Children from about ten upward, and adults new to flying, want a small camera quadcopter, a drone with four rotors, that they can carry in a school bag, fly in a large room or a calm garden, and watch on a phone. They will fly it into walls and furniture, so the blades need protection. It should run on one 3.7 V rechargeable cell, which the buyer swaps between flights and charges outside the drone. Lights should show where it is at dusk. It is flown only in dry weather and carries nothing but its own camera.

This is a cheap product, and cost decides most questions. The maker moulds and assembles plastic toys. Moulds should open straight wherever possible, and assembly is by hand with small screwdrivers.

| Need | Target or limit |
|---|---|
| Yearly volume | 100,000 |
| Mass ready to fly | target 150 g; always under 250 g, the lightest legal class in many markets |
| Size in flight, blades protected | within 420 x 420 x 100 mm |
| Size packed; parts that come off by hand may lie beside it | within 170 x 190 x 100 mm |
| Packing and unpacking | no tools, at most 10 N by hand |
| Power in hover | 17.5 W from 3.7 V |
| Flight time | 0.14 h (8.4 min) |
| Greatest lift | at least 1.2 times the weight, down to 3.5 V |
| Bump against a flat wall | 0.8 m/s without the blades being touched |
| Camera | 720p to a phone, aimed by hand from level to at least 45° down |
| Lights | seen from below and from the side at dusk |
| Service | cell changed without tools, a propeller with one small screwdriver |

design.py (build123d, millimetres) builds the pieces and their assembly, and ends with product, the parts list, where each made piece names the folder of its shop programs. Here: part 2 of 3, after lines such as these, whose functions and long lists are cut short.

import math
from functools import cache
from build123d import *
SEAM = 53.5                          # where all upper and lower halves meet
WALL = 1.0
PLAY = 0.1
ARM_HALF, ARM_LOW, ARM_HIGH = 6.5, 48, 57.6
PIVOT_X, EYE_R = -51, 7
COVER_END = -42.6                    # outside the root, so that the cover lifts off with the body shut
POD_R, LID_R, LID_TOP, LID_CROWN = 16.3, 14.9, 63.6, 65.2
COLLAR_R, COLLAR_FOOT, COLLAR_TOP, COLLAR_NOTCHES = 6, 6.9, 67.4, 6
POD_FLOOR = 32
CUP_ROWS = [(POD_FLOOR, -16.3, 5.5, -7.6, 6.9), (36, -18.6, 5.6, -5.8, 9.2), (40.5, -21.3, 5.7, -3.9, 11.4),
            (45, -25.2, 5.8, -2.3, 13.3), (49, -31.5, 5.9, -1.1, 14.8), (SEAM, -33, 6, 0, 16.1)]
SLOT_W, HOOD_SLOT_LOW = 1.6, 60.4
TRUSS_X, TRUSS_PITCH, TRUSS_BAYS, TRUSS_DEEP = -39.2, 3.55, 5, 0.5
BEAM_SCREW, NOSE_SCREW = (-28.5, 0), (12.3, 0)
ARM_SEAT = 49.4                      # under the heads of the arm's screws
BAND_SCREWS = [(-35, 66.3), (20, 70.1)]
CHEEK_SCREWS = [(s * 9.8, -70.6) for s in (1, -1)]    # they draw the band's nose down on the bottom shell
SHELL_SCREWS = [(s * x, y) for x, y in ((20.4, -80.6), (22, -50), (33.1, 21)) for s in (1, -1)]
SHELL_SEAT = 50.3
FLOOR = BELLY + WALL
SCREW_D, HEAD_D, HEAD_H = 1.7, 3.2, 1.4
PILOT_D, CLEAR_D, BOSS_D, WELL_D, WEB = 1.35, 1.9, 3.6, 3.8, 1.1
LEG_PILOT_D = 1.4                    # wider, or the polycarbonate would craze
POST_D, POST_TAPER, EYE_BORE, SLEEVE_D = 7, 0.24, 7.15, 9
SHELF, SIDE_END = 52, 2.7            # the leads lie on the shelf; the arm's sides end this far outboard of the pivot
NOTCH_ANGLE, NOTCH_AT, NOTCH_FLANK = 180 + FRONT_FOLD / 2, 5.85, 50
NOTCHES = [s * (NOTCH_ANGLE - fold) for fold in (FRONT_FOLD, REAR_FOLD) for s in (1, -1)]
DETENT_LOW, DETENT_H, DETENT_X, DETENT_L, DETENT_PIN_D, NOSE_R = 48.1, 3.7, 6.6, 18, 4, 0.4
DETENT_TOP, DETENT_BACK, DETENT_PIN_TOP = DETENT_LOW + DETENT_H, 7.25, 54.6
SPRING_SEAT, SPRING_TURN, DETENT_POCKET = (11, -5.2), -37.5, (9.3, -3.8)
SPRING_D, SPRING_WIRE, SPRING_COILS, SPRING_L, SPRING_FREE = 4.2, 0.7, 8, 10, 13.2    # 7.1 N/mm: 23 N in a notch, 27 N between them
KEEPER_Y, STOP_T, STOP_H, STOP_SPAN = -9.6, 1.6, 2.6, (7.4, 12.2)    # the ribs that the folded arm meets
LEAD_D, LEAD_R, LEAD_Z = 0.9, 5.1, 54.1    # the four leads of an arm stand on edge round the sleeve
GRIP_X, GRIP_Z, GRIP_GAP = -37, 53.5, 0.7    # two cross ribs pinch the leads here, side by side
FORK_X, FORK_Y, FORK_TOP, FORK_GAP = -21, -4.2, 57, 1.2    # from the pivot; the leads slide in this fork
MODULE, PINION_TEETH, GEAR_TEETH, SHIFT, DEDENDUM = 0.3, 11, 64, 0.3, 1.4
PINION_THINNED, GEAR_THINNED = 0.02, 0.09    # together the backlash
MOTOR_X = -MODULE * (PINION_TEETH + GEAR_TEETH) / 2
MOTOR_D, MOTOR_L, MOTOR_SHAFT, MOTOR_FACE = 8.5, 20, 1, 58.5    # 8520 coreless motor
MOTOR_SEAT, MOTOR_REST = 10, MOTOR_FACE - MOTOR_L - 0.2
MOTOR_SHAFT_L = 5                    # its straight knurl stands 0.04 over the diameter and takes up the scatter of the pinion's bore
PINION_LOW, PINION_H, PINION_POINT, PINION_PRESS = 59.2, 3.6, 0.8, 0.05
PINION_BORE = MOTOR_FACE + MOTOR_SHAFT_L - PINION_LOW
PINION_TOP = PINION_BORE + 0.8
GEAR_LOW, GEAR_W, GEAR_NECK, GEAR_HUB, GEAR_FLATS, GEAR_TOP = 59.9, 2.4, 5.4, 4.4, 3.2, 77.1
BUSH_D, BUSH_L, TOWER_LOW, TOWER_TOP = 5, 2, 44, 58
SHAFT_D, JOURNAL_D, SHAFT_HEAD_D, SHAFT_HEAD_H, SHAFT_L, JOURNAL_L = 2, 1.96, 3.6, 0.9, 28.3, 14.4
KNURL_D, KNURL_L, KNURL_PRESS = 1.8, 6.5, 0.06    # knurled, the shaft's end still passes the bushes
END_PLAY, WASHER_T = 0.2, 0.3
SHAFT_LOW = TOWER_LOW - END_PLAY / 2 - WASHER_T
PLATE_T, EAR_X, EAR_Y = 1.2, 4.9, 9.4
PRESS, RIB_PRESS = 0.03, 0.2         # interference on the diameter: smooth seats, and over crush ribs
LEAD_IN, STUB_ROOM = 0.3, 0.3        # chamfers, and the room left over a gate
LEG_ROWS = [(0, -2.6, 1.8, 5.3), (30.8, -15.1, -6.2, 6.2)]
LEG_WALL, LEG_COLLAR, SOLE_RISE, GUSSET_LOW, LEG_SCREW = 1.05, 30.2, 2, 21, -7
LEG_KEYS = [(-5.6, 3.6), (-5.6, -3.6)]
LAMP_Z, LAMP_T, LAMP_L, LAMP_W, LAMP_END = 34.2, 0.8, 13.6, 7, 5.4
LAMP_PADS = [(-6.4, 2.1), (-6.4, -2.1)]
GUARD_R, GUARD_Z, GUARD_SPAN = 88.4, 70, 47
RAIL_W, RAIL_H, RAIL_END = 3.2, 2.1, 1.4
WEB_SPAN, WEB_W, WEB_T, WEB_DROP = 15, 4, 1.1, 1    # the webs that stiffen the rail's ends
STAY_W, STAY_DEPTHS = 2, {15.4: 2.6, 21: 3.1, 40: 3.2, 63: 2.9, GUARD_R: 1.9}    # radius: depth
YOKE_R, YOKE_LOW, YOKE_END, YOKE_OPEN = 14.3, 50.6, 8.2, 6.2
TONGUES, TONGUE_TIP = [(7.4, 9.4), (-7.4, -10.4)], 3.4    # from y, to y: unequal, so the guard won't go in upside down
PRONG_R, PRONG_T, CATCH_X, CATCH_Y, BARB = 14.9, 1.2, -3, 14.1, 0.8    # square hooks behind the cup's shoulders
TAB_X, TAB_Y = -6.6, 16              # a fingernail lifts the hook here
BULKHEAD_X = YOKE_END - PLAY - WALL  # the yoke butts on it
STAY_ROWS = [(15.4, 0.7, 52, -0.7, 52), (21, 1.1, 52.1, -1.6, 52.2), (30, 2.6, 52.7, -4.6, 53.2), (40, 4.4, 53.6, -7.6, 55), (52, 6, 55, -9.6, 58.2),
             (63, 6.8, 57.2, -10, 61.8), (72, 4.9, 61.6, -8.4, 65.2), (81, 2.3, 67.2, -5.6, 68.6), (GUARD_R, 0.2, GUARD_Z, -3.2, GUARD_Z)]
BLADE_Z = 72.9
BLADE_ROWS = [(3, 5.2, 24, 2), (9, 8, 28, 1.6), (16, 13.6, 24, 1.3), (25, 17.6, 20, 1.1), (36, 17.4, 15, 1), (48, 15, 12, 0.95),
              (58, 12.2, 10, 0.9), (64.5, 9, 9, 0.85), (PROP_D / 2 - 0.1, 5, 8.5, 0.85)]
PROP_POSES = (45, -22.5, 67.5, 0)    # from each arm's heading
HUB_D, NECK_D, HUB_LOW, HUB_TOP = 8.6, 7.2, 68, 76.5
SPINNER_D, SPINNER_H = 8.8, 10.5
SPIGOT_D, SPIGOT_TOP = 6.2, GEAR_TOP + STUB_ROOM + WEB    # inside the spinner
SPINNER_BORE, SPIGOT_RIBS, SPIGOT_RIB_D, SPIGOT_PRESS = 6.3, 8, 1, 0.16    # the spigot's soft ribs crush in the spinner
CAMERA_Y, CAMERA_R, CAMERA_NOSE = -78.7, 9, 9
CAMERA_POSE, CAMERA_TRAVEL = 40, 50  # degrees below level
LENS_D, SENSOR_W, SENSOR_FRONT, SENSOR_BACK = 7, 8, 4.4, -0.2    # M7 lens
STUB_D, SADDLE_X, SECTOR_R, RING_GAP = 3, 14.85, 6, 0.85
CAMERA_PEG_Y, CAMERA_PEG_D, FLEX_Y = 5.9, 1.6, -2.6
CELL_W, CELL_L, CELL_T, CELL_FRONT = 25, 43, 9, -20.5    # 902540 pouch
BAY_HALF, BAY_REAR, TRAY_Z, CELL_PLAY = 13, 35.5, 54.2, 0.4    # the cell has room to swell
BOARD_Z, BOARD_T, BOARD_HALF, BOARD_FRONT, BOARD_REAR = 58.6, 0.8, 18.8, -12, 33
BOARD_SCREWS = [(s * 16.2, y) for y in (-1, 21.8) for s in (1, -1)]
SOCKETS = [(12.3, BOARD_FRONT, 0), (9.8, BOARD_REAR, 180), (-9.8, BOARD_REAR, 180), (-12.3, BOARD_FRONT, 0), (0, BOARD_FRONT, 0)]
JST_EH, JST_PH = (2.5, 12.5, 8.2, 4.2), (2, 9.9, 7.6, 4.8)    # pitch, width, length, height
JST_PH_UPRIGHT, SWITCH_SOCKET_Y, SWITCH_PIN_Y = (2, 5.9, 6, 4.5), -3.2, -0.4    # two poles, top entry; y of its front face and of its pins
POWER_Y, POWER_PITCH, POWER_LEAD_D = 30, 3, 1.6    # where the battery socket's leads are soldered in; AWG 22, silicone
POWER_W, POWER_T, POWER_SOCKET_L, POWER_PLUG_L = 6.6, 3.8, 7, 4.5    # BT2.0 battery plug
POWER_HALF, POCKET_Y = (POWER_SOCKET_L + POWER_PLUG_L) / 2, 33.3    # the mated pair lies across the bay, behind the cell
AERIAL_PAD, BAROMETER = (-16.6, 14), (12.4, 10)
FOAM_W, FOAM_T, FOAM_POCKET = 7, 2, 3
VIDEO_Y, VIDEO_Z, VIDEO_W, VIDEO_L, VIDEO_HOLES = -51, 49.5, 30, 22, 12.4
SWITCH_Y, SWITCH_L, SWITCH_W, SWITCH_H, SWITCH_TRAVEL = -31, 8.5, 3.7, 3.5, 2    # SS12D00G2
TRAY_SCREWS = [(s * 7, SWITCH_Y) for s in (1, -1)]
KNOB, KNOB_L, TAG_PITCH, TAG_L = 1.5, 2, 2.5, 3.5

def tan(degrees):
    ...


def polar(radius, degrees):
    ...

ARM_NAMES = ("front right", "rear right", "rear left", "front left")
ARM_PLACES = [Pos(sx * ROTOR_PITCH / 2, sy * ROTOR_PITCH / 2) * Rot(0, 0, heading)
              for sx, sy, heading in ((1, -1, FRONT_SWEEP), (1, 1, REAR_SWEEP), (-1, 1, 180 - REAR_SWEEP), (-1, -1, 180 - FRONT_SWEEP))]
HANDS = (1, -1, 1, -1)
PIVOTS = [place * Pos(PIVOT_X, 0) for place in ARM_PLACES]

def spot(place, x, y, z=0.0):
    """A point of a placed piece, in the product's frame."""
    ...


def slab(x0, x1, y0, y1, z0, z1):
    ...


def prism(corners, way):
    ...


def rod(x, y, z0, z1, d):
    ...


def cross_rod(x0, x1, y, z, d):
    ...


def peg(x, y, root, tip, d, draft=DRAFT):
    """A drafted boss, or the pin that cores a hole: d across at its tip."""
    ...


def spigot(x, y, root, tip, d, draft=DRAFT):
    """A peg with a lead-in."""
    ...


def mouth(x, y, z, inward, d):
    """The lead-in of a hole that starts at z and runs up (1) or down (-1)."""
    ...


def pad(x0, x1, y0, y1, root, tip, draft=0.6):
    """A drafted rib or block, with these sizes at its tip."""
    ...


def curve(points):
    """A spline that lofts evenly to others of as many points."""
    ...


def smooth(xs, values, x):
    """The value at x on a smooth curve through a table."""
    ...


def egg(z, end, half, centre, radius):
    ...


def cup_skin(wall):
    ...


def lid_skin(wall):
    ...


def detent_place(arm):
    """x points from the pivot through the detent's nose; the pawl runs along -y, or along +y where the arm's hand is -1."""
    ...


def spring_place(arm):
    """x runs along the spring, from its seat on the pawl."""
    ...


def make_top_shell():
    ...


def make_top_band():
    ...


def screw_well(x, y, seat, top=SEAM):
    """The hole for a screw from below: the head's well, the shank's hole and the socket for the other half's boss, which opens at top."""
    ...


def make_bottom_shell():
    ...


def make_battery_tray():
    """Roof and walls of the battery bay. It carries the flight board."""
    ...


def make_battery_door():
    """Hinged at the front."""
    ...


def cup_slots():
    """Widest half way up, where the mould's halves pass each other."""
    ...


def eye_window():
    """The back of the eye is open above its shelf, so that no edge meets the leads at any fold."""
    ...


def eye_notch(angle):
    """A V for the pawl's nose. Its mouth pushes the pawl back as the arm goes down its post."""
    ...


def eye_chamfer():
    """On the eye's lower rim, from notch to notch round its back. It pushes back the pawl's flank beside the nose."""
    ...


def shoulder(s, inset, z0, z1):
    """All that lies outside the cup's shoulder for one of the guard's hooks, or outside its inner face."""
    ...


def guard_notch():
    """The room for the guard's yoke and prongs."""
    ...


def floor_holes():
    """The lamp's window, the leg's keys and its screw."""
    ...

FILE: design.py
def make_arm():
    """Lower half of the arm, with the pod's cup and the whole eye. The leads are laid in from above, outside the sleeve."""
    bulkhead = pad(BULKHEAD_X, BULKHEAD_X + WALL, -16, 16, POD_FLOOR + 6, SEAM, 0.5)
    slots = [slab(0, 20, min(span) - PLAY, max(span) + PLAY, YOKE_LOW - PLAY / 2, SEAM + 1) for span in TONGUES]
    inside = [bulkhead.cut(*slots), *(shoulder(s, WALL, POD_FLOOR + 6, SEAM) for s in (1, -1)),
              *(pad(TONGUE_TIP + 0.2, BULKHEAD_X + 0.5, sum(span) / 2 - 0.45, sum(span) / 2 + 0.45, POD_FLOOR + 6, YOKE_LOW - PLAY / 2) for span in TONGUES),
              peg(*BEAM_SCREW, POD_FLOOR, SEAM, WELL_D + 2 * WALL),
              peg(*NOSE_SCREW, POD_FLOOR, YOKE_LOW - PLAY, WELL_D + 2 * WALL),
              peg(LEG_SCREW, 0, POD_FLOOR, LAMP_Z, BOSS_D + 0.4),
              pad(-16.5, -14.6, -2.5, 2.5, POD_FLOOR, LAMP_Z),
              *(pad(MOTOR_X - 0.5, MOTOR_X + 0.5, s * (LAMP_W / 2 + 0.2), s * POD_R, POD_FLOOR, MOTOR_REST) for s in (1, -1)),
              pad(GRIP_X - 0.45, GRIP_X + 0.45, -ARM_HALF, ARM_HALF, ARM_LOW, GRIP_Z - GRIP_GAP / 2),
              pad(PIVOT_X, BEAM_SCREW[0], -0.45, 0.45, ARM_LOW, SEAM - 1),
              pad(PIVOT_X - EYE_R, PIVOT_X + SLEEVE_D / 2 + 0.3, -EYE_R, EYE_R, ARM_LOW, SHELF)]
    side = [(ARM_HALF - WALL, SEAM), (ARM_HALF, SEAM), (ARM_HALF - 0.05, ARM_HIGH), (ARM_HALF - WALL + 0.04, ARM_HIGH)]
    with BuildPart() as room:
        add(cup_skin(WALL))
        add(inside, mode=Mode.SUBTRACT)
    with BuildPart() as arm:
        add(cup_skin(0))
        add([room.part, guard_notch(), *cup_slots(), *floor_holes()], mode=Mode.SUBTRACT)
        add([prism([(PIVOT_X, s * y, z) for y, z in side], (COVER_END - PLAY - PIVOT_X, 0, 0)) for s in (1, -1)])
        add(eye_window(), mode=Mode.SUBTRACT)
        add([peg(PIVOT_X, 0, SHELF, ARM_HIGH, SLEEVE_D, 0.5), pad(PIVOT_X, COVER_END - 1.5 * PLAY, -0.55, 0.55, ARM_LOW + WALL, ARM_HIGH, 0.5)])
        add(peg(*NOSE_SCREW, YOKE_LOW - PLAY, SEAM, BOSS_D + 0.1))
        add(screw_well(*BEAM_SCREW, ARM_SEAT), mode=Mode.SUBTRACT)
        add([peg(*NOSE_SCREW, POD_FLOOR, ARM_SEAT, WELL_D), rod(*NOSE_SCREW, ARM_SEAT, SEAM, CLEAR_D)], mode=Mode.SUBTRACT)
        add([peg(PIVOT_X, 0, ARM_LOW, ARM_HIGH, EYE_BORE - POST_TAPER, 0.7), mouth(PIVOT_X, 0, ARM_LOW, 1, EYE_BORE), *map(eye_notch, NOTCHES)], mode=Mode.SUBTRACT)
        add(eye_chamfer(), mode=Mode.SUBTRACT)
    return arm.part


def hood_slots():
    """Two slots in the hood's end and one in each cheek."""
    end = [pad(-25, -18.7, y - SLOT_W / 2, y + SLOT_W / 2, COLLAR_TOP + 2, HOOD_SLOT_LOW) for y in (1.7, -1.7)]
    return end + [pad(-16.9, -16.9 + SLOT_W, s * 4.7, s * 12, COLLAR_TOP + 2, HOOD_SLOT_LOW) for s in (1, -1)]


def make_arm_cover():
    """Upper half of the arm, with the pod's lid and the motor's hood. Two screws free it, and with it the drive and the leg."""
    clamp = SEAM + PLATE_T
    inside = [peg(*BEAM_SCREW, COLLAR_TOP, clamp, BOSS_D + 2),
              peg(*NOSE_SCREW, COLLAR_TOP, clamp, BOSS_D), pad(NOSE_SCREW[0], POD_R, -1.2, 1.2, COLLAR_TOP, clamp),
              pad(GRIP_X - 0.45, GRIP_X + 0.45, -ARM_HALF, ARM_HALF, ARM_HIGH, GRIP_Z + GRIP_GAP / 2)]
    with BuildPart() as room:
        add(lid_skin(WALL))
        add(inside, mode=Mode.SUBTRACT)
    with BuildPart() as cover:
        add(lid_skin(0))
        add([room.part, pad(PIVOT_X - 12, COVER_END, -12, 12, ARM_HIGH + 1, SEAM - 1), *hood_slots()], mode=Mode.SUBTRACT)
        add(spigot(*BEAM_SCREW, ARM_HIGH - WALL, ARM_SEAT + WEB, BOSS_D))
        add(rod(*BEAM_SCREW, ARM_SEAT, ARM_SEAT + 6.6, PILOT_D), mode=Mode.SUBTRACT)
        add([rod(*NOSE_SCREW, clamp, ARM_SEAT + 11.4, PILOT_D), rod(0, 0, LID_TOP, COLLAR_TOP, GEAR_NECK + 1)], mode=Mode.SUBTRACT)
        with BuildSketch(Plane.XY.offset(COLLAR_TOP)):
            with PolarLocations(COLLAR_R + 0.2, COLLAR_NOTCHES, 180 / COLLAR_NOTCHES):
                Rectangle(1.6, 1.1)
        extrude(amount=-0.9, mode=Mode.SUBTRACT)
        with BuildSketch(Plane.XY.offset(ARM_HIGH)):
            for k in range(TRUSS_BAYS):
                x, y = TRUSS_X + k * TRUSS_PITCH, (ARM_HALF - 1.4) * (-1) ** k
                with Locations((x, 0)):
                    Polygon(*[(1 - TRUSS_PITCH, y), (TRUSS_PITCH - 1, y), (0, -0.65 * y)][::(-1) ** (k + 1)], align=None)
        extrude(amount=-TRUSS_DEEP, mode=Mode.SUBTRACT)
    return cover.part


def make_detent():
    """A stiff pawl that a steel spring presses into the eye's notches."""
    wide, seat = (DETENT_BACK - NOTCH_AT) / tan(NOTCH_FLANK), Pos(*SPRING_SEAT) * Rot(0, 0, SPRING_TURN)
    with BuildPart() as detent:
        with BuildSketch() as plan:
            Polygon((NOTCH_AT, 0), (DETENT_BACK, -wide), (DETENT_X + 0.15, KEEPER_Y - 3), (DETENT_X - 1, -DETENT_L), (DETENT_X + 2.2, -DETENT_L),
                    spot(seat, 0, -SPRING_D / 2 - 0.1)[:2], spot(seat, 0, SPRING_D / 2 - 0.2)[:2], (DETENT_BACK + 0.3, wide - 0.4), (DETENT_BACK, wide), align=None)
            fillet(plan.vertices().filter_by_position(Axis.Y, -PLAY, PLAY), NOSE_R)
            with Locations((DETENT_X, -DETENT_L)):
                Circle(DETENT_PIN_D / 2 + 1.2)
                Circle((DETENT_PIN_D + PLAY) / 2, mode=Mode.SUBTRACT)
        extrude(amount=DETENT_H / 2, both=True)
        add([peg(*DETENT_POCKET, s * DETENT_H, s * 0.7, 2.2) for s in (1, -1)], mode=Mode.SUBTRACT)
        add(seat * Rot(0, 90, 0) * spigot(0, 0, -0.5, 1.6, SPRING_D - 2 * SPRING_WIRE - 2 * PLAY))
    return detent.part


def make_detent_spring():
    with BuildPart() as spring:
        Cylinder(SPRING_D / 2, SPRING_L, align=(Align.CENTER, Align.CENTER, Align.MIN))
        Hole(SPRING_D / 2 - SPRING_WIRE)
    return spring.part


def leg_body(wall):
    """The leg's outside, or the channel in it, which is open outward. The sole slopes up inward."""
    (z0, a0, b0, h0), (z1, a1, b1, h1) = LEG_ROWS
    sections = []
    for back, front, half, z_back, z_front in ((a0, b0, h0, z0 + SOLE_RISE + wall, z0 + wall / 2), (a1, b1, h1, z1 + wall / 4, z1 + wall / 4)):
        corners = [(back + 1.05 * wall - (z_back - z_front) * 0.3, half - 0.6 - wall, z_back), (front + wall, half - wall, z_front)]
        sections.append(Wire.make_polygon(corners + [(x, -y, z) for x, y, z in reversed(corners)]))
    return Solid.make_loft(sections, ruled=True)


def make_leg():
    """Translucent: the lamp shines down it. The gusset takes its screw."""
    _, end, half, centre, radius = CUP_ROWS[0]
    with BuildPart() as collar:
        loft([Face(egg(LEG_COLLAR - 0.6, end + 1.1, half - 0.1, centre, radius - 0.3)), Face(egg(POD_FLOOR, end, half, centre, radius))], ruled=True)
        split(bisect_by=Plane((centre, 0, LEG_COLLAR), z_dir=(-tan(2), 0, 1)))
    with BuildPart() as leg:
        add(leg_body(0))
        add(leg_body(LEG_WALL), mode=Mode.SUBTRACT)
        add(collar.part)
        loft([Face(Wire.make_polygon([(back, -1.9, z), (front, -1.6, z), (front, 1.6, z), (back, 1.9, z)]))
              for z, back, front in ((GUSSET_LOW - 2, -9.8, -8.6), (GUSSET_LOW, -10.6, -4.4), (LEG_COLLAR + 0.5, -14.4, -1.2))], ruled=True)
        add([peg(x, y, POD_FLOOR, POD_FLOOR + 0.9, 1.4, 5) for x, y in LEG_KEYS])
        add(rod(LEG_SCREW, 0, POD_FLOOR - 5.6, POD_FLOOR, LEG_PILOT_D), mode=Mode.SUBTRACT)
    return leg.part


def stay_at(radius, inner):
    """Sideways offset and height of a guard's outer (0) or inner (1) stay."""
    radii = [row[0] for row in STAY_ROWS]
    return [smooth(radii, [row[1 + 2 * inner + k] for row in STAY_ROWS], radius) for k in (0, 1)]


def eased(width, height, edge=0.45):
    """A bar's section with its edges broken."""
    w, h = width / 2, height / 2
    return [(w, h - edge), (w - edge, h), (edge - w, h), (-w, h - edge), (-w, edge - h), (edge - w, -h), (w - edge, -h), (w, edge - h)]


def make_guard():
    """The tongues take the bending, the hooks at the ends of the two prongs the pull."""
    first, last, steps = STAY_ROWS[0][0], GUARD_R, 14
    catch, outer = CATCH_X - 1.5 * PLAY, PRONG_R + PRONG_T
    hook = [(catch, outer - 0.9), (catch, CATCH_Y - BARB), (catch - 0.8, CATCH_Y - BARB), (TAB_X + 1.4, CATCH_Y + 0.1), (TAB_X, TAB_Y - 0.8), (TAB_X + 0.4, TAB_Y), (catch - 1, outer - 0.6)]
    with BuildSketch() as prongs:
        Circle(outer)
        Circle(PRONG_R, mode=Mode.SUBTRACT)
        with Locations((catch - 1.2, 0)):
            Rectangle(2 * POD_R, 3 * POD_R, align=(Align.MIN, Align.CENTER), mode=Mode.INTERSECT)
        for s in (1, -1):
            Polygon(*[(x, s * y) for x, y in hook][::-s], align=None)
    with BuildPart() as guard:
        with BuildSketch(Plane.XY.offset(YOKE_LOW)):
            Circle(YOKE_R)
            Rectangle(3 * POD_R, 2 * YOKE_OPEN, mode=Mode.SUBTRACT)
            add(Circle(outer, mode=Mode.PRIVATE) - Circle(YOKE_R, mode=Mode.PRIVATE))
            with Locations((YOKE_END + PLAY, 0)):
                Rectangle(POD_R, 3 * POD_R, align=(Align.MIN, Align.CENTER), mode=Mode.INTERSECT)
            add(prongs.sketch)
            for low, high in map(sorted, TONGUES):
                Polygon((YOKE_END + 1, low), (YOKE_END + 1, high), (TONGUE_TIP + 0.6, high), (TONGUE_TIP, high - LEAD_IN), (TONGUE_TIP, low + LEAD_IN), (TONGUE_TIP + 0.6, low), align=None)
        extrude(amount=SEAM - PLAY - YOKE_LOW)
        with BuildSketch(Plane.XZ.rotated((0, 0, -GUARD_SPAN - RAIL_END))):
            with Locations((GUARD_R, GUARD_Z)):
                Polygon(*eased(RAIL_W, RAIL_H), align=None)
        revolve(axis=Axis.Z, revolution_arc=2 * (GUARD_SPAN + RAIL_END))
        for side in (1, -1):
            sections = []
            for k in range(6):
                reach = 1 if k else 0.2
                web = [(0, WEB_T / 2), (0, -WEB_T / 2), (-reach * WEB_W, -reach * WEB_DROP - WEB_T / 2), (-reach * WEB_W, -reach * WEB_DROP + WEB_T / 2)]
                turn = GUARD_SPAN - WEB_SPAN + (0, 2, 5, 8, 11, 14.6)[k]
                sections.append(Face(Rot(0, 0, side * turn) * Wire.make_polygon([(GUARD_R + x, 0, GUARD_Z + z) for x, z in web])))
            loft(sections, ruled=True)
            for inner in (0, 1):
                sections = []
                for k in range(steps + 1):
                    radius = first + (last - first) * k / steps
                    offset, z = stay_at(radius, inner)
                    x, high = math.sqrt(radius ** 2 - offset ** 2), smooth(list(STAY_DEPTHS), list(STAY_DEPTHS.values()), radius) - 0.1 * inner
                    sections.append(Face(Rot(0, 0, side * GUARD_SPAN) * Wire.make_polygon([(x, side * offset + y, z + dz) for y, dz in eased(STAY_W, high)])))
                loft(sections)
    return guard.part


# ---------------------------------------------------------------- drive
def crush_ribs(d, count, mouth, floor):
    """Pointed ribs round a seat for a part d across; their tips crush and take up the scatter of the moulding."""
    grip, lead = (d - RIB_PRESS) / 2, math.copysign(0.5, floor - mouth)
    rib = Solid.make_loft([Wire.make_polygon([(tip, 0, z), (grip + 0.6, 0.55, z), (grip + 0.6, -0.55, z)])
                           for tip, z in ((grip + 0.3, mouth), (grip, mouth + lead), (grip, floor))], ruled=True)
    return [Rot(0, 0, 360 * (k + 0.5) / count) * rib for k in range(count)]


def make_carrier():
    """Holds the hot motor and both bushes at the gears' centre distance."""
    top, mid = SEAM + PLATE_T, SEAM + PLATE_T / 2
    with BuildPart() as carrier:
        with BuildSketch(Plane.XY.offset(SEAM)):
            half = [(BEAM_SCREW[0], 2.9), (MOTOR_X - 2.4, 5.8), (MOTOR_X + 2.4, 5.8), (-3, 4.1), (1.6, 4.1), (EAR_X - 1.1, EAR_Y), (EAR_X + 1.1, EAR_Y), (8.4, 2.8), (13.2, 2.2), (14.5, 1)]
            Polygon(*[(x, -y) for x, y in half], *reversed(half), align=None)
            with Locations(BEAM_SCREW):
                Circle(3.1)
                Circle(WELL_D / 2 + 0.05, mode=Mode.SUBTRACT)
            with Locations(NOSE_SCREW):
                Circle(CLEAR_D / 2, mode=Mode.SUBTRACT)
            with Locations((-20.6, 0)):
                RectangleRounded(6.4, 4.4, 1, mode=Mode.SUBTRACT)
        extrude(amount=PLATE_T)
        add([peg(0, 0, SEAM, TOWER_LOW, BUSH_D + 2 * WALL), peg(0, 0, top, TOWER_TOP, BUSH_D + 2 * WALL)])
        add([peg(MOTOR_X, 0, SEAM, MOTOR_FACE - MOTOR_SEAT, MOTOR_D + 2.3 * WALL), peg(MOTOR_X, 0, top, MOTOR_FACE + WALL, MOTOR_D + 2.1 * WALL)])
        add(pad(MOTOR_X + MOTOR_D / 2, -BUSH_D / 2, -0.5, 0.5, SEAM, MOTOR_FACE - 9))
        add([peg(MOTOR_X, 0, TOWER_LOW, MOTOR_FACE, MOTOR_D + PLAY, 0.7), rod(MOTOR_X, 0, mid, MOTOR_FACE + WALL, 5)], mode=Mode.SUBTRACT)
        with Locations((MOTOR_X, 0)):
            add(crush_ribs(MOTOR_D, 4, MOTOR_FACE - MOTOR_SEAT, MOTOR_FACE))
        for mouth, floor in ((TOWER_LOW, TOWER_LOW + BUSH_L), (TOWER_TOP, TOWER_TOP - BUSH_L)):
            add(peg(0, 0, mouth, floor, BUSH_D + PLAY / 2), mode=Mode.SUBTRACT)
            add(crush_ribs(BUSH_D, 4, mouth, floor))
        add(peg(0, 0, TOWER_LOW, TOWER_TOP, BUSH_D - 1.2), mode=Mode.SUBTRACT)
    return carrier.part


def make_bush():
    """Oiled sintered bronze, 2 x 5."""
    with BuildPart() as bush:
        with BuildSketch(Plane.XZ):
            bore, r = SHAFT_D / 2, BUSH_D / 2
            half = [(bore, 0), (r - 0.35, 0), (r - 0.15, 0.2), (r, 0.2)]
            Polygon(*half, *[(x, BUSH_L - z) for x, z in reversed(half)], align=None)
        revolve(axis=Axis.Z)
    return bush.part


def make_rotor_shaft():
    """The head takes the lift."""
    with BuildPart() as shaft:
        with BuildSketch(Plane.XZ):
            Polygon((0, -SHAFT_HEAD_H), (SHAFT_HEAD_D / 2 - 0.2, -SHAFT_HEAD_H), (SHAFT_HEAD_D / 2, 0.2 - SHAFT_HEAD_H), (SHAFT_HEAD_D / 2, 0), (JOURNAL_D / 2, 0),
                    (JOURNAL_D / 2, JOURNAL_L), (KNURL_D / 2, JOURNAL_L), (KNURL_D / 2, SHAFT_L - 0.3), (KNURL_D / 2 - 0.2, SHAFT_L), (0, SHAFT_L), align=None)
        revolve(axis=Axis.Z)
    return shaft.part


def teeth(count, shift, thinned, z, turn=0.0, addendum=1.0):
    """An involute spur gear's outline at 20 degrees, with a tooth on +x before it is turned."""
    pitch = MODULE * count / 2
    base, tip, root = pitch * math.cos(math.radians(20)), pitch + MODULE * (addendum + shift), pitch - MODULE * (DEDENDUM - shift)
    involute = lambda r: math.sqrt(max((r / base) ** 2 - 1, 0)) - math.acos(min(base / r, 1))
    half = lambda r: math.degrees((MODULE * (math.pi / 2 + 2 * shift * tan(20)) - thinned) / (2 * pitch) + involute(pitch) - involute(r))
    start, edges = max(base, root), []
    for k in range(count):
        at = lambda r, side, step=0: (*polar(r, turn + 360 * (k + step) / count + side * half(r)), z)
        edges += [Edge.make_three_point_arc(at(start, s), at((start + tip) / 2, s), at(tip, s)) for s in (1, -1)]
        edges += [Edge.make_line(at(tip, -1), at(tip, 1)), Edge.make_line(at(root, 1), at(root, -1, 1))]
        edges += [Edge.make_line(at(root, s), at(start, s)) for s in (1, -1) if start > root]
    return Face(Wire(edges))


def make_pinion():
    """Pressed on the motor's knurl until the shaft meets its closed end. The teeth are pointed there, to find the gear's gaps."""
    full, point = teeth(PINION_TEETH, SHIFT, PINION_THINNED, PINION_H), PINION_H + PINION_POINT
    with BuildPart() as pinion:
        extrude(full, amount=PINION_H, dir=(0, 0, -1))
        loft([full, teeth(PINION_TEETH, SHIFT, 0.24, point, addendum=0.1)], ruled=True)
        add(peg(0, 0, point, PINION_TOP, 2, 15))
        add([rod(0, 0, 0, PINION_BORE, MOTOR_SHAFT - PINION_PRESS), peg(0, 0, 0, LEAD_IN, MOTOR_SHAFT - PINION_PRESS - PRESS, 30)], mode=Mode.SUBTRACT)
    return pinion.part


def hub_flats(play, top):
    """The gear's hub above its shoulder, or its socket in the propeller."""
    with BuildPart() as hub:
        with BuildSketch(Plane.XY.offset(HUB_LOW)):
            Circle((GEAR_HUB + play) / 2)
            Rectangle(2 * GEAR_HUB, GEAR_FLATS + play, mode=Mode.INTERSECT)
        extrude(amount=top - HUB_LOW, taper=0.5)
    return hub.part


def make_main_gear():
    """Its hub rises through the lid round the steel shaft. The propeller sits on the shoulder and is driven by two flats."""
    web, rim, tip = GEAR_LOW + (GEAR_W - WALL) / 2, MODULE * GEAR_TEETH / 2 - 1.55, MODULE * (GEAR_TEETH / 2 + 1 - SHIFT)
    with BuildPart() as gear:
        extrude(teeth(GEAR_TEETH, -SHIFT, GEAR_THINNED, GEAR_LOW, 180 / GEAR_TEETH), amount=GEAR_W, dir=(0, 0, 1))
        add(peg(0, 0, GEAR_LOW + GEAR_W, GEAR_LOW, 2 * (tip - 0.4), 45), mode=Mode.INTERSECT)
        add([peg(0, 0, GEAR_LOW, web, 2 * rim, 3), peg(0, 0, GEAR_LOW + GEAR_W, web + WALL, 2 * rim, 3)], mode=Mode.SUBTRACT)
        add([peg(0, 0, web, TOWER_TOP + END_PLAY / 2, GEAR_HUB), peg(0, 0, web + WALL, HUB_LOW, GEAR_NECK, 0.5)])
        add(hub_flats(0, GEAR_TOP))
        chamfer(gear.faces().sort_by(Axis.Z)[-1].edges(), LEAD_IN)
        with BuildSketch(Plane.XY.offset(web)):
            with PolarLocations(5.2, 6):
                Circle(1.6)
        extrude(amount=WALL, mode=Mode.SUBTRACT)
        add([rod(0, 0, TOWER_TOP, SHAFT_LOW + SHAFT_L + 0.1, KNURL_D - KNURL_PRESS), rod(0, 0, SHAFT_LOW + SHAFT_L, GEAR_TOP, PILOT_D)], mode=Mode.SUBTRACT)
        add(peg(0, 0, TOWER_TOP, TOWER_TOP + 2 * LEAD_IN, KNURL_D - PLAY, 30), mode=Mode.SUBTRACT)
    return gear.part

def camber(radius, t, hand):
    """The point of a blade's mean line at t: -1 is the trailing edge, 1 the leading edge."""
    radii = [row[0] for row in BLADE_ROWS]
    chord, angle = (smooth(radii, [row[k] for row in BLADE_ROWS], radius) for k in (1, 2))
    y, z = polar(t * chord / 2, angle)
    return Vector(radius, hand * y, BLADE_Z + z + 0.05 * chord * (0.5 - t * t))


def propeller(hand):
    """Two blades; hand 1 turns anticlockwise, seen from above."""
    first, last, steps, sections = BLADE_ROWS[0][0], BLADE_ROWS[-1][0], 12, []
    for k in range(steps + 1):
        radius = first + (last - first) * math.sin(k / steps * 1.3) / math.sin(1.3)
        thick = smooth([row[0] for row in BLADE_ROWS], [row[3] for row in BLADE_ROWS], radius)
        faces = [[camber(radius, t, hand) + Vector(0, 0, s * (0.3 + (thick / 2 - 0.3) * (1 - t * t) * (1 + 0.3 * t))) for t in (-1, -0.5, 0, 0.5, 1)] for s in (1, -1)]
        sections.append(Face(Wire([curve(faces[0]), curve(faces[1]), *(Edge.make_line(faces[0][i], faces[1][i]) for i in (0, -1))])))
    with BuildPart() as prop:
        blade = loft(sections)
        add(blade.rotate(Axis.Z, 180))
        with BuildSketch(Plane.XZ):
            Polygon((0, HUB_LOW), (NECK_D / 2, HUB_LOW), (HUB_D / 2 - 0.05, HUB_LOW + 2.2), (HUB_D / 2 + 0.05, BLADE_Z), (HUB_D / 2 - 0.05, HUB_TOP), (0, HUB_TOP), align=None)
        revolve(axis=Axis.Z)
        add(peg(0, 0, HUB_TOP, SPIGOT_TOP, SPIGOT_D, 0.5))
        with PolarLocations((SPINNER_BORE + SPIGOT_PRESS - SPIGOT_RIB_D) / 2, SPIGOT_RIBS, 180 / SPIGOT_RIBS):
            add(spigot(0, 0, HUB_TOP, SPIGOT_TOP - PLAY, SPIGOT_RIB_D, 0))
        add([hub_flats(PLAY, SPIGOT_TOP - WEB), rod(0, 0, GEAR_TOP, SPIGOT_TOP, CLEAR_D)], mode=Mode.SUBTRACT)
    return prop.part


def make_propeller_a():
    return propeller(1)


def make_propeller_b():
    return propeller(-1)


def make_spinner():
    r, bore, deep = SPINNER_D / 2, SPINNER_BORE / 2, SPIGOT_TOP - HUB_TOP + STUB_ROOM
    with BuildPart() as spinner:
        with BuildSketch(Plane.XZ):
            with BuildLine():
                side = ThreePointArc((r, 0), (0.78 * r, 0.53 * SPINNER_H), (0.4, SPINNER_H))
                Polyline(side @ 1, (0, SPINNER_H), (0, SPINNER_H - 1.5), (0.5, SPINNER_H - 1.7), (bore - WALL, 0.54 * SPINNER_H), (bore, deep), (bore, LEAD_IN), (bore + LEAD_IN, 0), (r, 0))
            make_face()
        revolve(axis=Axis.Z)
    return spinner.part


# ---------------------------------------------------------------- camera
def make_camera_barrel():
    """Front half of the housing, with the stubs and the sectors that end its travel."""
    face, far = CAMERA_NOSE - WALL, SECTOR_R + 1
    with BuildPart() as sector:
        with BuildSketch(Plane.YZ):
            with BuildLine():
                arc = CenterArc((0, 0), SECTOR_R, -90, 180 - CAMERA_TRAVEL)
                Polyline(arc @ 0, (0, 0), arc @ 1)
            make_face()
            Circle(STUB_D / 2 + 1.2)
        extrude(amount=1, both=True)
        add(prism([(x, -far, z) for x, z in ((0.6, 0), (0.5, far), (-0.5, far), (-0.6, 0), (-0.5, -far), (0.5, -far))], (0, 2 * far, 0)), mode=Mode.INTERSECT)
    with BuildPart() as barrel:
        add(peg(0, 0, 0, CAMERA_NOSE, 2 * CAMERA_R - 0.6, math.degrees(math.atan(0.3 / CAMERA_NOSE))))
        fillet(barrel.edges().sort_by(Axis.Z)[-1], 0.7)
        add(peg(0, 0, 0, face, 2 * (CAMERA_R - WALL) - 0.6, 2), mode=Mode.SUBTRACT)
        add(peg(0, 0, face, SENSOR_FRONT, LENS_D + 2.2))
        for s in (1, -1):
            add([peg(0, s * CAMERA_PEG_Y, face, 0, 3.5), pad(-1, 1, s * CAMERA_PEG_Y, s * (CAMERA_R - 0.7), face, 0)])
            add(pad(s * (SENSOR_W / 2 + 0.1), s * (SENSOR_W / 2 + 1.1), -2.6, 2.6, face, SENSOR_FRONT - 2.4, 0.5))
            add([cross_rod(s * (CAMERA_R - WALL), s * (SADDLE_X + 1.7), 0, 0, STUB_D), Pos(s * (SADDLE_X - RING_GAP - 0.6), 0, 0) * sector.part])
            add(rod(0, s * CAMERA_PEG_Y, 0, 3, CAMERA_PEG_D), mode=Mode.SUBTRACT)
        add([peg(0, 0, 0, CAMERA_NOSE, LENS_D + PLAY), peg(0, 0, CAMERA_NOSE, CAMERA_NOSE - 0.4, LENS_D + 0.7, 35)], mode=Mode.SUBTRACT)
    return barrel.part


def flex_slot():
    return slab(-3, 3, FLEX_Y - 0.6, FLEX_Y + 0.6, -CAMERA_R - 1, -3)


def make_camera_back():
    """Located by two pegs and solvent-bonded at the rim, which locks the focused module in."""
    with BuildPart() as room:
        Sphere(CAMERA_R - WALL)
        for s in (1, -1):
            add([pad(s * 2.2, s * 3.2, -0.6, 3, -CAMERA_R, SENSOR_BACK), pad(-1.2, 1.2, s * (CAMERA_PEG_Y - 1.2), s * CAMERA_R, -CAMERA_R, 0)], mode=Mode.SUBTRACT)
    with BuildPart() as back:
        Sphere(CAMERA_R, arc_size1=-90, arc_size2=0, align=None)
        add([room.part, flex_slot(), *(cross_rod(s * 6, s * 10, 0, 0, STUB_D + PLAY) for s in (1, -1))], mode=Mode.SUBTRACT)
        add([rod(0, s * CAMERA_PEG_Y, 0, 2.6, CAMERA_PEG_D - PLAY) for s in (1, -1)])
    return back.part


# ---------------------------------------------------------------- boards
def make_flight_board():
    with BuildPart() as board:
        with BuildSketch():
            with Locations((0, (BOARD_FRONT + BOARD_REAR) / 2)):
                RectangleRounded(2 * BOARD_HALF, BOARD_REAR - BOARD_FRONT, 1)
            with Locations(*BOARD_SCREWS):
                Circle(CLEAR_D / 2, mode=Mode.SUBTRACT)
        extrude(amount=BOARD_T)
    return board.part


def make_lamp_board():
    """The origin is the screw's hole; the LED hangs under the far end."""
    with BuildPart() as board:
        with BuildSketch():
            half = [(LAMP_END - LAMP_L, LAMP_W / 2), (LAMP_END - 1.6, LAMP_W / 2), (LAMP_END, LAMP_W / 2 - 1.6)]
            Polygon(*[(x, -y) for x, y in half], *reversed(half), align=None)
            Circle(CLEAR_D / 2, mode=Mode.SUBTRACT)
        extrude(amount=LAMP_T)
    return board.part


def foam_layer(pocket):
    """Open-cell foam keeps light and rotor wash off the barometer."""
    with BuildPart() as foam:
        with BuildSketch():
            RectangleRounded(FOAM_W, FOAM_W, 1)
            if pocket:
                RectangleRounded(pocket, pocket, 0.5, mode=Mode.SUBTRACT)
        extrude(amount=FOAM_T)
    return foam.part


def make_foam_ring():
    return foam_layer(FOAM_POCKET)


def make_foam_lid():
    return foam_layer(0)


# ---------------------------------------------------------------- bought parts
def make_screw(length):
    with BuildPart() as screw:
        with BuildSketch(Plane.XZ):
            Polygon((0, -length), (0.15, -length), (SCREW_D / 2, 1.36 - length), (SCREW_D / 2, 0), (HEAD_D / 2, 0), (HEAD_D / 2, 0.8), (1.1, HEAD_H), (0, HEAD_H), align=None)
        revolve(axis=Axis.Z)
        add([slab(-a, a, -b, b, 0.6, HEAD_H) for a, b in ((0.9, 0.2), (0.2, 0.9))], mode=Mode.SUBTRACT)
    return screw.part


def make_thrust_washer():
    with BuildPart() as washer:
        add(rod(0, 0, 0, WASHER_T, 5))
        Hole(1.1)
    return washer.part


def make_friction_ring():
    with BuildPart() as ring:
        Torus(STUB_D / 2 + 0.5, 0.5)
    return ring.part


def make_motor():
    """The can, with its face on z = 0 and the leads on a boss of its end cap."""
    with BuildPart() as motor:
        add([rod(0, 0, -MOTOR_L, 0, MOTOR_D), slab(-1.5, 1.5, -2, 2, -MOTOR_L - 1.3, -MOTOR_L)])
        add(rod(0, 0, 2 - MOTOR_L, 0, MOTOR_SHAFT + PLAY / 2), mode=Mode.SUBTRACT)
    return motor.part


def make_motor_shaft():
    with BuildPart() as shaft:
        add(rod(0, 0, 2.05 - MOTOR_L, MOTOR_SHAFT_L, MOTOR_SHAFT))
    return shaft.part


def make_camera_module():
    with BuildPart() as module:
        add([slab(-SENSOR_W / 2, SENSOR_W / 2, -SENSOR_W / 2, SENSOR_W / 2, SENSOR_BACK, SENSOR_FRONT), rod(0, 0, SENSOR_FRONT, CAMERA_NOSE - 0.2, LENS_D)])
        add(peg(0, 0, CAMERA_NOSE - 0.2, CAMERA_NOSE - 0.9, 3.2, 45), mode=Mode.SUBTRACT)
        with Locations((0, 0, CAMERA_NOSE - 2.9)):
            Sphere(2.5)
    return module.part


def make_video_module():
    with BuildPart() as module:
        with BuildSketch():
            RectangleRounded(VIDEO_W, VIDEO_L, 1)
            with GridLocations(2 * VIDEO_HOLES, 0, 2, 1):
                Circle(CLEAR_D / 2, mode=Mode.SUBTRACT)
        extrude(amount=1)
        add([slab(-8, 8, -2.5, 6.5, 1, 2.8), slab(-4.5, 4.5, -7, -4, 1, 2.2), slab(-4, 4, 7.5, VIDEO_L / 2, 1, 3)])
    return module.part


def make_battery():
    with BuildPart() as cell:
        Box(CELL_W, CELL_L, CELL_T, align=(Align.CENTER, Align.MIN, Align.MIN))
        fillet(cell.edges().filter_by(Axis.Y), 1.5)
    return cell.part


def socket(family):
    """The mouth is on y = 0 and faces -y."""
    _, width, length, height = family
    with BuildPart() as body:
        add(slab(-width / 2, width / 2, 0, length, 0, height))
        add([slab(0.55 - width / 2, width / 2 - 0.55, 0, 4.8, 0.6, height - 0.6), slab(-2, 2, 0, 4.8, 1, height)], mode=Mode.SUBTRACT)
    return body.part


def plug(family):
    """Keyed by its rib."""
    _, width, _, height = family
    half = (width + PRESS) / 2 - 0.55
    with BuildPart() as body:
        add([slab(-half, half, 0, 4.8, 0.6, height - 0.6), slab(0.25 - width / 2, width / 2 - 0.25, -2, 0, 0.3, height), slab(-1.9, 1.9, 0, 4.8, 1, height)])
    return body.part


def make_arm_socket():
    return socket(JST_EH)


def make_arm_plug():
    return plug(JST_EH)


def make_video_socket():
    return socket(JST_PH)


def make_video_plug():
    return plug(JST_PH)


def make_switch_socket():
    return socket(JST_PH_UPRIGHT)


def make_switch_plug():
    return plug(JST_PH_UPRIGHT)


def make_power_socket():
    """BT2.0, keyed; its leads enter at z = 0 and its mouth faces -z."""
    with BuildPart() as socket:
        add(slab(-POWER_W / 2, POWER_W / 2, -POWER_T / 2, POWER_T / 2, -POWER_SOCKET_L, 0))
        add([slab(-2.6, 2.6, -1.2, 1.2, -POWER_SOCKET_L, -3), slab(0.9, 2.1, 0, POWER_T / 2, -POWER_SOCKET_L, -3)], mode=Mode.SUBTRACT)
    return socket.part


def make_power_plug():
    with BuildPart() as plug:
        add([slab(-2.6 - PRESS / 2, 2.6 + PRESS / 2, -1.2, 1.2, -POWER_SOCKET_L, -3), slab(1, 2, 0, POWER_T / 2, -POWER_SOCKET_L, -3),
             slab(-POWER_W / 2, POWER_W / 2, -POWER_T / 2, POWER_T / 2, -2 * POWER_HALF, -POWER_SOCKET_L)])
    return plug.part


def make_switch():
    """The case, with its face on z = 0 and its tags above."""
    with BuildPart() as case:
        add([slab(-SWITCH_L / 2, SWITCH_L / 2, -SWITCH_W / 2, SWITCH_W / 2, 0, SWITCH_H), *(slab(x - 0.3, x + 0.3, -0.2, 0.2, SWITCH_H, SWITCH_H + TAG_L) for x in (-TAG_PITCH, 0, TAG_PITCH))])
        add([slab(-3, 3, -1.3, 1.3, 0.3, 1.9), slab(-2, 2, -KNOB / 2 - 0.05, KNOB / 2 + 0.05, 0, 1)], mode=Mode.SUBTRACT)
    return case.part


def make_switch_slider():
    with BuildPart() as slider:
        add([slab(-2, 2, -1.25, 1.25, 0.35, 1.85), slab(-KNOB / 2, KNOB / 2, -KNOB / 2, KNOB / 2, -KNOB_L, 1)])
    return slider.part


# ---------------------------------------------------------------- places
CAMERA = Pos(0, CAMERA_Y, SEAM) * Rot(90 + CAMERA_POSE, 0, 0)
ROTORS = [place * Rot(0, 0, turn) for place, turn in zip(ARM_PLACES, PROP_POSES)]
PLUGS = [Pos(x, y, BOARD_Z + BOARD_T) * Rot(0, 0, turn) for x, y, turn in SOCKETS]
SWITCH_PLUG = Pos(0, SWITCH_SOCKET_Y, BOARD_Z + BOARD_T + JST_PH_UPRIGHT[2]) * Rot(-90, 0, 0)
POWER_PLUG = Pos(POWER_HALF, POCKET_Y, FLOOR + POWER_W / 2) * Rot(0, 90, 0)
UPWARD = Rot(180, 0, 0)
UP, DOWN = [0, 0, 1], [0, 0, -1]


def way(place, x, y, z):
    """A direction of a placed piece, in the product's frame."""
    return list((Vector(spot(place, x, y, z)) - Vector(spot(place, 0, 0))).normalized())


def wire(d, colour, points, start, end):
    """A lead through (body, point) pairs; it leaves along start and arrives along end."""
    at = [Vector(p) for _, p in points]
    ways = [start, *(list(((c - b).normalized() + (b - a).normalized()).normalized()) for a, b, c in zip(at, at[1:], at[2:])), end]
    return {"d": d, "finish": f"{colour} plastic", "through": [[body, list(p), w] for (body, p), w in zip(points, ways)]}


def arm_leads(arm):
    """Two motor leads and two lamp leads, bonded as a ribbon: up the cup, flat through the grip, on edge round the sleeve, through the fork and across to their plug.
    They pass the sleeve on the side away from the fold, so folding only winds them on at 5 mm radius; the bow behind the fork gives the 12 mm that this takes.
    The motor's leads are crossed for the other hand. The lamp's are not: they change places in the ribbon, so that pole 3 reaches the plus pad in every arm."""
    place, pivot, hand, body, leads = ARM_PLACES[arm], PIVOTS[arm], HANDS[arm], f"{ARM_NAMES[arm]} arm", []
    side, front, (pitch, _, _, height) = (1 if arm < 2 else -1), arm in (0, 3), JST_EH
    colours = (("red", "blue") if hand > 0 else ("white", "black")) + ("yellow", "green")
    lanes = (0, 1, 2, 3) if hand > 0 else (0, 1, 3, 2)
    for pole, (k, colour) in enumerate(zip(lanes, colours)):
        lamp, s, rise = k > 1, (-1, 1)[k % 2], (k - 1.5) * (LEAD_D + 0.05)
        if lamp:
            pod = [(LAMP_PADS[0][0] + LEG_SCREW, s * LAMP_PADS[0][1], LAMP_Z + LAMP_T), (-16.2, 2.1 * s, 38.6), (-19.6, 2.6 + 1.4 * s, 46.6)]
        else:
            pod = [(MOTOR_X - 1.5, 0.6 * s, MOTOR_FACE - MOTOR_L - 0.8), (-15.4, 0.6 * s, 37.9), (-17.5, 0.6 * s, 39.8), (-20.8, 1 + 0.5 * s, 44.8)]
        grip = [(GRIP_X + x, 3.2 + rise, GRIP_Z) for x in (1.6, 0, -1.6)]
        along = [(-24, 2.6 + 0.5 * s + 0.9 * lamp, 48.8 + 1.2 * lamp), (BEAM_SCREW[0], 4.2 + 0.5 * s + 0.4 * lamp, 51.4 + lamp), (-32.4, 3.6 + 0.9 * rise, 52.7 + 0.5 * lamp), *grip]
        eye = [(PIVOT_X + x, y, LEAD_Z + share * rise) for x, y, share in ((6.5, 3.3 + 0.3 * rise, 0.9), (*polar(LEAD_R, 70), 1))]
        fork = [spot(pivot, x, hand * y, LEAD_Z + rise) for x, y in ((-3, -LEAD_R), (FORK_X + 3, FORK_Y), (FORK_X - 2, FORK_Y))]
        end = spot(PLUGS[arm], (1.5 - pole) * pitch, -2, height / 2)
        out = side * end[0] - SOCKETS[0 if front else 1][0]
        if front:
            bow = [(15, -67, 55.4 + rise), (5.6, -61, 57.4 + rise), (3.8, -49, 59.4 + rise), (9 + 0.5 * out, -35, end[2] - 0.6 + 0.6 * rise), (side * end[0], -22, end[2])]
        else:
            bow = [(36.4, 37, 55 + rise), (32.6, 31, 56 + rise), (27.6, 29.4, 57 + rise), (23.8, 33, 58.4 + rise), (22 + 0.1 * out, 39, 60.2 + rise),
                   (16.6 + 0.4 * out, 43.2 - 0.3 * out, end[2] + 1.1 * rise), (side * end[0] + 0.3, 39 - 0.2 * out, end[2])]
        points = [(body, spot(place, x, -hand * y, z)) for x, y, z in pod + along + eye] + [("body", p) for p in [*fork, *((side * x, y, z) for x, y, z in bow), end]]
        leads.append(wire(LEAD_D, colour, points, way(place, -0.55, 0, 0.85) if lamp else way(place, -1, 0, 0), way(PLUGS[arm], 0, 1, 0)))
    return leads


def body_leads():
    on = lambda *points: [("body", p) for p in points]
    leads = []
    # The mated pair comes out of the bay on these leads, and is parted outside
    bend, cell_end = 3 * POWER_LEAD_D + PLAY, CELL_FRONT + CELL_L
    for s, colour in ((1, "red"), (-1, "black")):
        z = FLOOR + POWER_W / 2 + s
        loop = lambda side: [(side * (POWER_HALF + x), POCKET_Y - bend + y, z) for x, y in (polar(bend, a) for a in range(-60, 91, 30))]
        leads.append(wire(POWER_LEAD_D, colour, on((0, cell_end, z), (-3.4, cell_end + 0.8, z), (-POWER_HALF, POCKET_Y - 2 * bend, z), *loop(-1)), [-1, 0.4, 0], [1, 0, 0]))
        down = [(s * POWER_PITCH / 2, POWER_Y, BOARD_Z), (s * POWER_PITCH / 2 - 0.4, POWER_Y - 1.2, TRAY_Z), (0.6 + 1.3 * s, 25.8 + 0.2 * s, z + 3.2 - 0.2 * s), (POWER_HALF - 0.8, 23.7, z + 0.8)]
        leads.append(wire(POWER_LEAD_D, colour, on(*down, *loop(1)), DOWN, [-1, 0, 0]))
    # The slider bridges the middle tag and the one that it is pushed toward: +x is on
    for tag, s in ((TAG_PITCH, 1), (0, -1)):
        end, x = spot(SWITCH_PLUG, s * JST_PH[0] / 2, -2, SWITCH_PIN_Y - SWITCH_SOCKET_Y), JST_PH[0] * (s > 0)
        leads.append(wire(0.6, "red", on((tag, SWITCH_Y, FLOOR + SWITCH_H + TAG_L), (x, SWITCH_Y + 0.5, TRAY_Z + 1), (x, SWITCH_Y + 6, 64), (end[0], end[1] - 10, end[2] + 3),
                                         (end[0], end[1] - 2, end[2] + 3), end), UP, DOWN))
    for k, colour in enumerate(("red", "black", "yellow", "white")):
        x = (k - 1.5) * JST_PH[0]
        leads.append(wire(0.6, colour, on((x, VIDEO_Y + VIDEO_L / 2, VIDEO_Z + 2), (x, VIDEO_Y + 17, BOARD_Z - 2), (x, SWITCH_Y + 3, BOARD_Z + 2.8),
                                          spot(PLUGS[4], x, -2, JST_PH[3] / 2)), [0, 1, 0], [0, 1, 0]))
    flex = [("camera", spot(CAMERA, 0, FLEX_Y, z)) for z in (SENSOR_BACK, -CAMERA_R - 0.6)] + on((0, -66, 58.5), (0, -64.5, 53), (0, VIDEO_Y - 7, VIDEO_Z + 1.6))
    leads.append(wire(0.3, "orange", flex, way(CAMERA, 0, 0, -1), [0, 1, 0]))
    x, y = AERIAL_PAD
    leads.append(wire(0.6, "white", on((x, y, BOARD_Z + BOARD_T), (x + 0.6, y - 5, BOARD_Z + 6.5), (x + 1, y - 26, BOARD_Z + 7.5)), UP, [0, -1, 0]))
    leads.append(wire(0.8, "grey", on((13, VIDEO_Y + 8, VIDEO_Z + 1), (16.5, VIDEO_Y + 17, VIDEO_Z + 2.5), (17.5, VIDEO_Y + 38, VIDEO_Z + 1.5)), [0.2, 0.8, 0.55], [0, 1, 0]))
    return leads


def copies(name, arm, each=1):
    return [f"{name}-{arm * each + k + 1}" for k in range(each)]


def numbered(name, count):
    return copies(name, 0, count)


def propeller_copy(arm):
    return f"Propeller {'AB'[arm % 2]}-{arm // 2 + 1}"


def put(names, direction=None, travel=0):
    return {"put": names, "from": direction, "travel": travel} if direction else {"put": names}


def arm_steps(arm):
    c = lambda name, each=1: copies(name, arm, each)
    return [{"group": f"motor {arm + 1}", "steps": [put(c("Motor") + c("Motor shaft")), put(c("Pinion"), UP, 8)]},
            {"group": f"drive {arm + 1}", "steps": [put(c("Carrier")), put(c("Bush", 2)[:1], DOWN, 6), put(c("Bush", 2)[1:], UP, 6), put(c("Thrust washer"), DOWN, 4),
                                                   put(c("Rotor shaft"), DOWN, 28), put(c("Main gear"), UP, 14), put([f"@motor {arm + 1}"], DOWN, 24)]},
            {"group": f"arm {arm + 1}", "steps": [put(c("Arm")), put(c("Leg"), DOWN, 6), put(c("Lamp board"), UP, 24), put(c("Leg screw"), UP, 30),
                                                 put([f"@drive {arm + 1}"], UP, 22), put(c("Arm cover"), UP, 28), put(c("Arm screw") + c("Pod screw"), DOWN, 30)]}]


if __name__ == "__main__":
    arm, cover, leg, guard, detent = make_arm(), make_arm_cover(), make_leg(), make_guard(), make_detent()
    carrier, bush, shaft, gear, pinion = make_carrier(), make_bush(), make_rotor_shaft(), make_main_gear(), make_pinion()
    motor, motor_shaft, washer, lamp, spinner = make_motor(), make_motor_shaft(), make_thrust_washer(), make_lamp_board(), make_spinner()
    prop_a, prop_b, ring, arm_socket, arm_plug = make_propeller_a(), make_propeller_b(), make_friction_ring(), make_arm_socket(), make_arm_plug()
    screw, spring = {length: make_screw(length) for length in (5, 6, 8, 10)}, make_detent_spring()
    assembly = Compound(children=[
        Pos() * make_bottom_shell(),  # Bottom shell-1
        Pos() * make_top_shell(),  # Top shell-1
        Pos() * make_top_band(),  # Top band-1
        Pos() * make_battery_tray(),  # Battery tray-1
        Pos() * make_battery_door(),  # Battery door-1
        *[place * arm for place in ARM_PLACES],  # Arm
        *[place * cover for place in ARM_PLACES],  # Arm cover
        *[place * leg for place in ARM_PLACES],  # Leg
        *[place * guard for place in ARM_PLACES],  # Guard
        *[detent_place(k) * Pos(0, 0, DETENT_LOW + DETENT_H / 2) * Rot(90 - 90 * hand, 0, 0) * detent for k, hand in enumerate(HANDS)],  # Detent
        *[spring_place(k) * Rot(0, 90, 0) * spring for k, _ in enumerate(HANDS)],  # Detent spring
        *[place * carrier for place in ARM_PLACES],  # Carrier
        *[place * Pos(0, 0, z) * bush for place in ARM_PLACES for z in (TOWER_LOW, TOWER_TOP - BUSH_L)],  # Bush
        *[place * Pos(0, 0, SHAFT_LOW) * washer for place in ARM_PLACES],  # Thrust washer
        *[place * Pos(0, 0, SHAFT_LOW) * shaft for place in ROTORS],  # Rotor shaft
        *[place * gear for place in ROTORS],  # Main gear
        *[place * Pos(MOTOR_X, 0, MOTOR_FACE) * motor for place in ARM_PLACES],  # Motor
        *[place * Pos(MOTOR_X, 0, MOTOR_FACE) * motor_shaft for place in ARM_PLACES],  # Motor shaft
        *[place * Pos(MOTOR_X, 0, PINION_LOW) * pinion for place in ARM_PLACES],  # Pinion
        *[place * prop_a for place in ROTORS[0::2]],  # Propeller A
        *[place * prop_b for place in ROTORS[1::2]],  # Propeller B
        *[place * Pos(0, 0, HUB_TOP) * spinner for place in ROTORS],  # Spinner
        *[place * Pos(LEG_SCREW, 0, LAMP_Z) * lamp for place in ARM_PLACES],  # Lamp board
        CAMERA * make_camera_barrel(),  # Camera barrel-1
        CAMERA * make_camera_back(),  # Camera back-1
        CAMERA * make_camera_module(),  # Camera module-1
        *[CAMERA * Pos(s * (SADDLE_X - RING_GAP / 2), 0, 0) * Rot(0, 90, 0) * ring for s in (1, -1)],  # Friction ring
        Pos(0, 0, BOARD_Z) * make_flight_board(),  # Flight board-1
        Pos(*BAROMETER, BOARD_Z + BOARD_T) * make_foam_ring(),  # Foam ring-1
        Pos(*BAROMETER, BOARD_Z + BOARD_T + FOAM_T) * make_foam_lid(),  # Foam lid-1
        *[place * arm_socket for place in PLUGS[:4]],  # Arm socket
        *[place * arm_plug for place in PLUGS[:4]],  # Arm plug
        PLUGS[4] * make_video_socket(),  # Video socket-1
        PLUGS[4] * make_video_plug(),  # Video plug-1
        SWITCH_PLUG * make_switch_socket(),  # Switch socket-1
        SWITCH_PLUG * make_switch_plug(),  # Switch plug-1
        POWER_PLUG * make_power_socket(),  # Power socket-1
        POWER_PLUG * make_power_plug(),  # Power plug-1
        Pos(0, VIDEO_Y, VIDEO_Z) * make_video_module(),  # Video module-1
        Pos(0, CELL_FRONT, FLOOR) * make_battery(),  # Battery-1
        Pos(0, SWITCH_Y, FLOOR) * make_switch(),  # Switch-1
        Pos(-SWITCH_TRAVEL / 2, SWITCH_Y, FLOOR) * make_switch_slider(),  # Switch slider-1
        *[Pos(x, y, SHELL_SEAT) * UPWARD * screw[6] for x, y in SHELL_SCREWS + [spot(place, 0, 0)[:2] for place in PIVOTS]],  # Shell screw
        *[Pos(x, y, SEAM - WEB) * UPWARD * screw[6] for x, y in CHEEK_SCREWS],  # Cheek screw
        *[place * Pos(*BEAM_SCREW, ARM_SEAT) * UPWARD * screw[6] for place in ARM_PLACES],  # Arm screw
        *[place * Pos(*NOSE_SCREW, ARM_SEAT) * UPWARD * screw[10] for place in ARM_PLACES],  # Pod screw
        *[place * Pos(LEG_SCREW, 0, LAMP_Z + LAMP_T) * screw[8] for place in ARM_PLACES],  # Leg screw
        *[place * Pos(0, 0, SPIGOT_TOP) * screw[6] for place in ROTORS],  # Propeller screw
        *[Pos(0, y, z - WALL) * UPWARD * screw[5] for y, z in BAND_SCREWS],  # Band screw
        *[Pos(x, y, BOARD_Z + BOARD_T) * screw[10] for x, y in BOARD_SCREWS],  # Board screw
        *[Pos(x, y, TRAY_Z + WALL) * screw[5] for x, y in TRAY_SCREWS],  # Tray screw
        *[Pos(s * VIDEO_HOLES, VIDEO_Y, VIDEO_Z + 1) * screw[5] for s in (1, -1)],  # Video screw
    ])

    def made(name, material, finish):
        return {name: {"folder": name.lower().replace(" ", "_"), "material": material, "finish": finish}}

    def bought(name, what, material, finish, grams):
        return {name: {"bought": what, "material": material, "finish": finish, "grams": grams}}

    BLACK, SWITCH = "#2b2b2d plastic", "slide switch SS12D00G2, 50 V 0.5 A"
    MOTOR = "coreless DC motor 8520 with knurled shaft, for 3.7 V, 17000 rpm/V, 0.36 ohm: 2.45 A and 1.3 mN m at 41000 rpm"
    arms = list(enumerate(ARM_NAMES))
    GUARD_OFF, GUARD_AWAY, FOLD_GUARDED = POD_R - TAB_X + 1, 200, 60
    LATCH_BEND, BARB_BEND, DETENT_LIFT, PRONG_ROOT = 7, 5, 3.2, math.sqrt((PRONG_R + PRONG_T / 2) ** 2 - YOKE_END ** 2)
    SOCKET_COPIES, PLUG_COPIES = ([*numbered(f"Arm {kind}", 4), f"Video {kind}-1", f"Switch {kind}-1"] for kind in ("socket", "plug"))
    ALONG_ARMS = {f"{n} rotor": -HANDS[k] * PROP_POSES[k] for k, n in arms}
    product = {
        "name": "Xiang Yu XY017 folding camera quadcopter",
        "yearly": 100000,
        "pieces": {
            **made("Bottom shell", "ABS", BLACK), **made("Top shell", "ABS", BLACK), **made("Top band", "ABS", "#0b0b0c plastic"),
            **made("Battery tray", "ABS", BLACK), **made("Battery door", "ABS", BLACK), **made("Arm", "ABS", BLACK), **made("Arm cover", "ABS", BLACK),
            **made("Leg", "PC", "clear"), **made("Guard", "ABS", BLACK), **made("Carrier", "PA6-GF30", BLACK),
            **made("Detent", "acetal (POM)", "black plastic"), **made("Detent spring", "spring steel", "steel"),
            **made("Bush", "sintered bronze", "bronze"), **made("Rotor shaft", "bolt steel 23MnB4", "steel"),
            **made("Main gear", "acetal (POM)", "white plastic"), **made("Pinion", "PA6", "white plastic"),
            **made("Propeller A", "PP", BLACK), **made("Propeller B", "PP", BLACK), **made("Spinner", "ABS", "chrome"),
            **made("Camera barrel", "ABS", BLACK), **made("Camera back", "ABS", BLACK),
            **made("Flight board", "FR4", "green plastic"), **made("Lamp board", "FR4", "green plastic"),
            **made("Foam ring", "foam", "black foam"), **made("Foam lid", "foam", "black foam"),
            **bought("Motor", MOTOR, "steel", "steel", 4.8), **bought("Motor shaft", MOTOR, "steel", "steel", 0.15),
            **bought("Camera module", "720p camera module with M7 lens and flat cable", "glass", "#3a1420 plastic", 0.8),
            **bought("Video module", "2.4 GHz WiFi 720p video module, 3.7 V 0.3 A", "FR4", "blue plastic", 2.6),
            **bought("Battery", "lithium polymer cell 902540, 3.7 V 800 mAh 25C, with protection board and thermistor", "aluminium", "aluminium", 20),
            **bought("Switch", SWITCH, "steel", "steel", 0.25), **bought("Switch slider", SWITCH, "PA6", "black plastic", 0.05),
            **bought("Arm socket", "JST S4B-EH socket, 3 A", "PA6", "white plastic", 0.3), **bought("Arm plug", "JST EHR-4 plug, 3 A", "PA6", "white plastic", 0.2),
            **bought("Video socket", "JST S4B-PH-K socket, 2 A", "PA6", "white plastic", 0.25), **bought("Video plug", "JST PHR-4 plug, 2 A", "PA6", "white plastic", 0.15),
            **bought("Switch socket", "JST B2B-PH-K socket, 2 A", "PA6", "white plastic", 0.12), **bought("Switch plug", "JST PHR-2 plug, 2 A", "PA6", "white plastic", 0.08),
            **bought("Power socket", "BT2.0 battery socket on leads, 9 A continuous, 15 A burst", "PA6", "white plastic", 0.3),
            **bought("Power plug", "BT2.0 battery plug, 9 A continuous, 15 A burst", "PA6", "white plastic", 0.3),
            "Thrust washer": {"bought": "ISO7089 M2"},
            "Friction ring": {"bought": "ORING 3x1"},
            **{f"{name} screw": {"bought": f"TAPPING {SCREW_D}x{length}"}
               for name, length in (("Shell", 6), ("Cheek", 6), ("Arm", 6), ("Pod", 10), ("Leg", 8), ("Propeller", 6), ("Band", 5), ("Board", 10), ("Tray", 5), ("Video", 5))},
        },
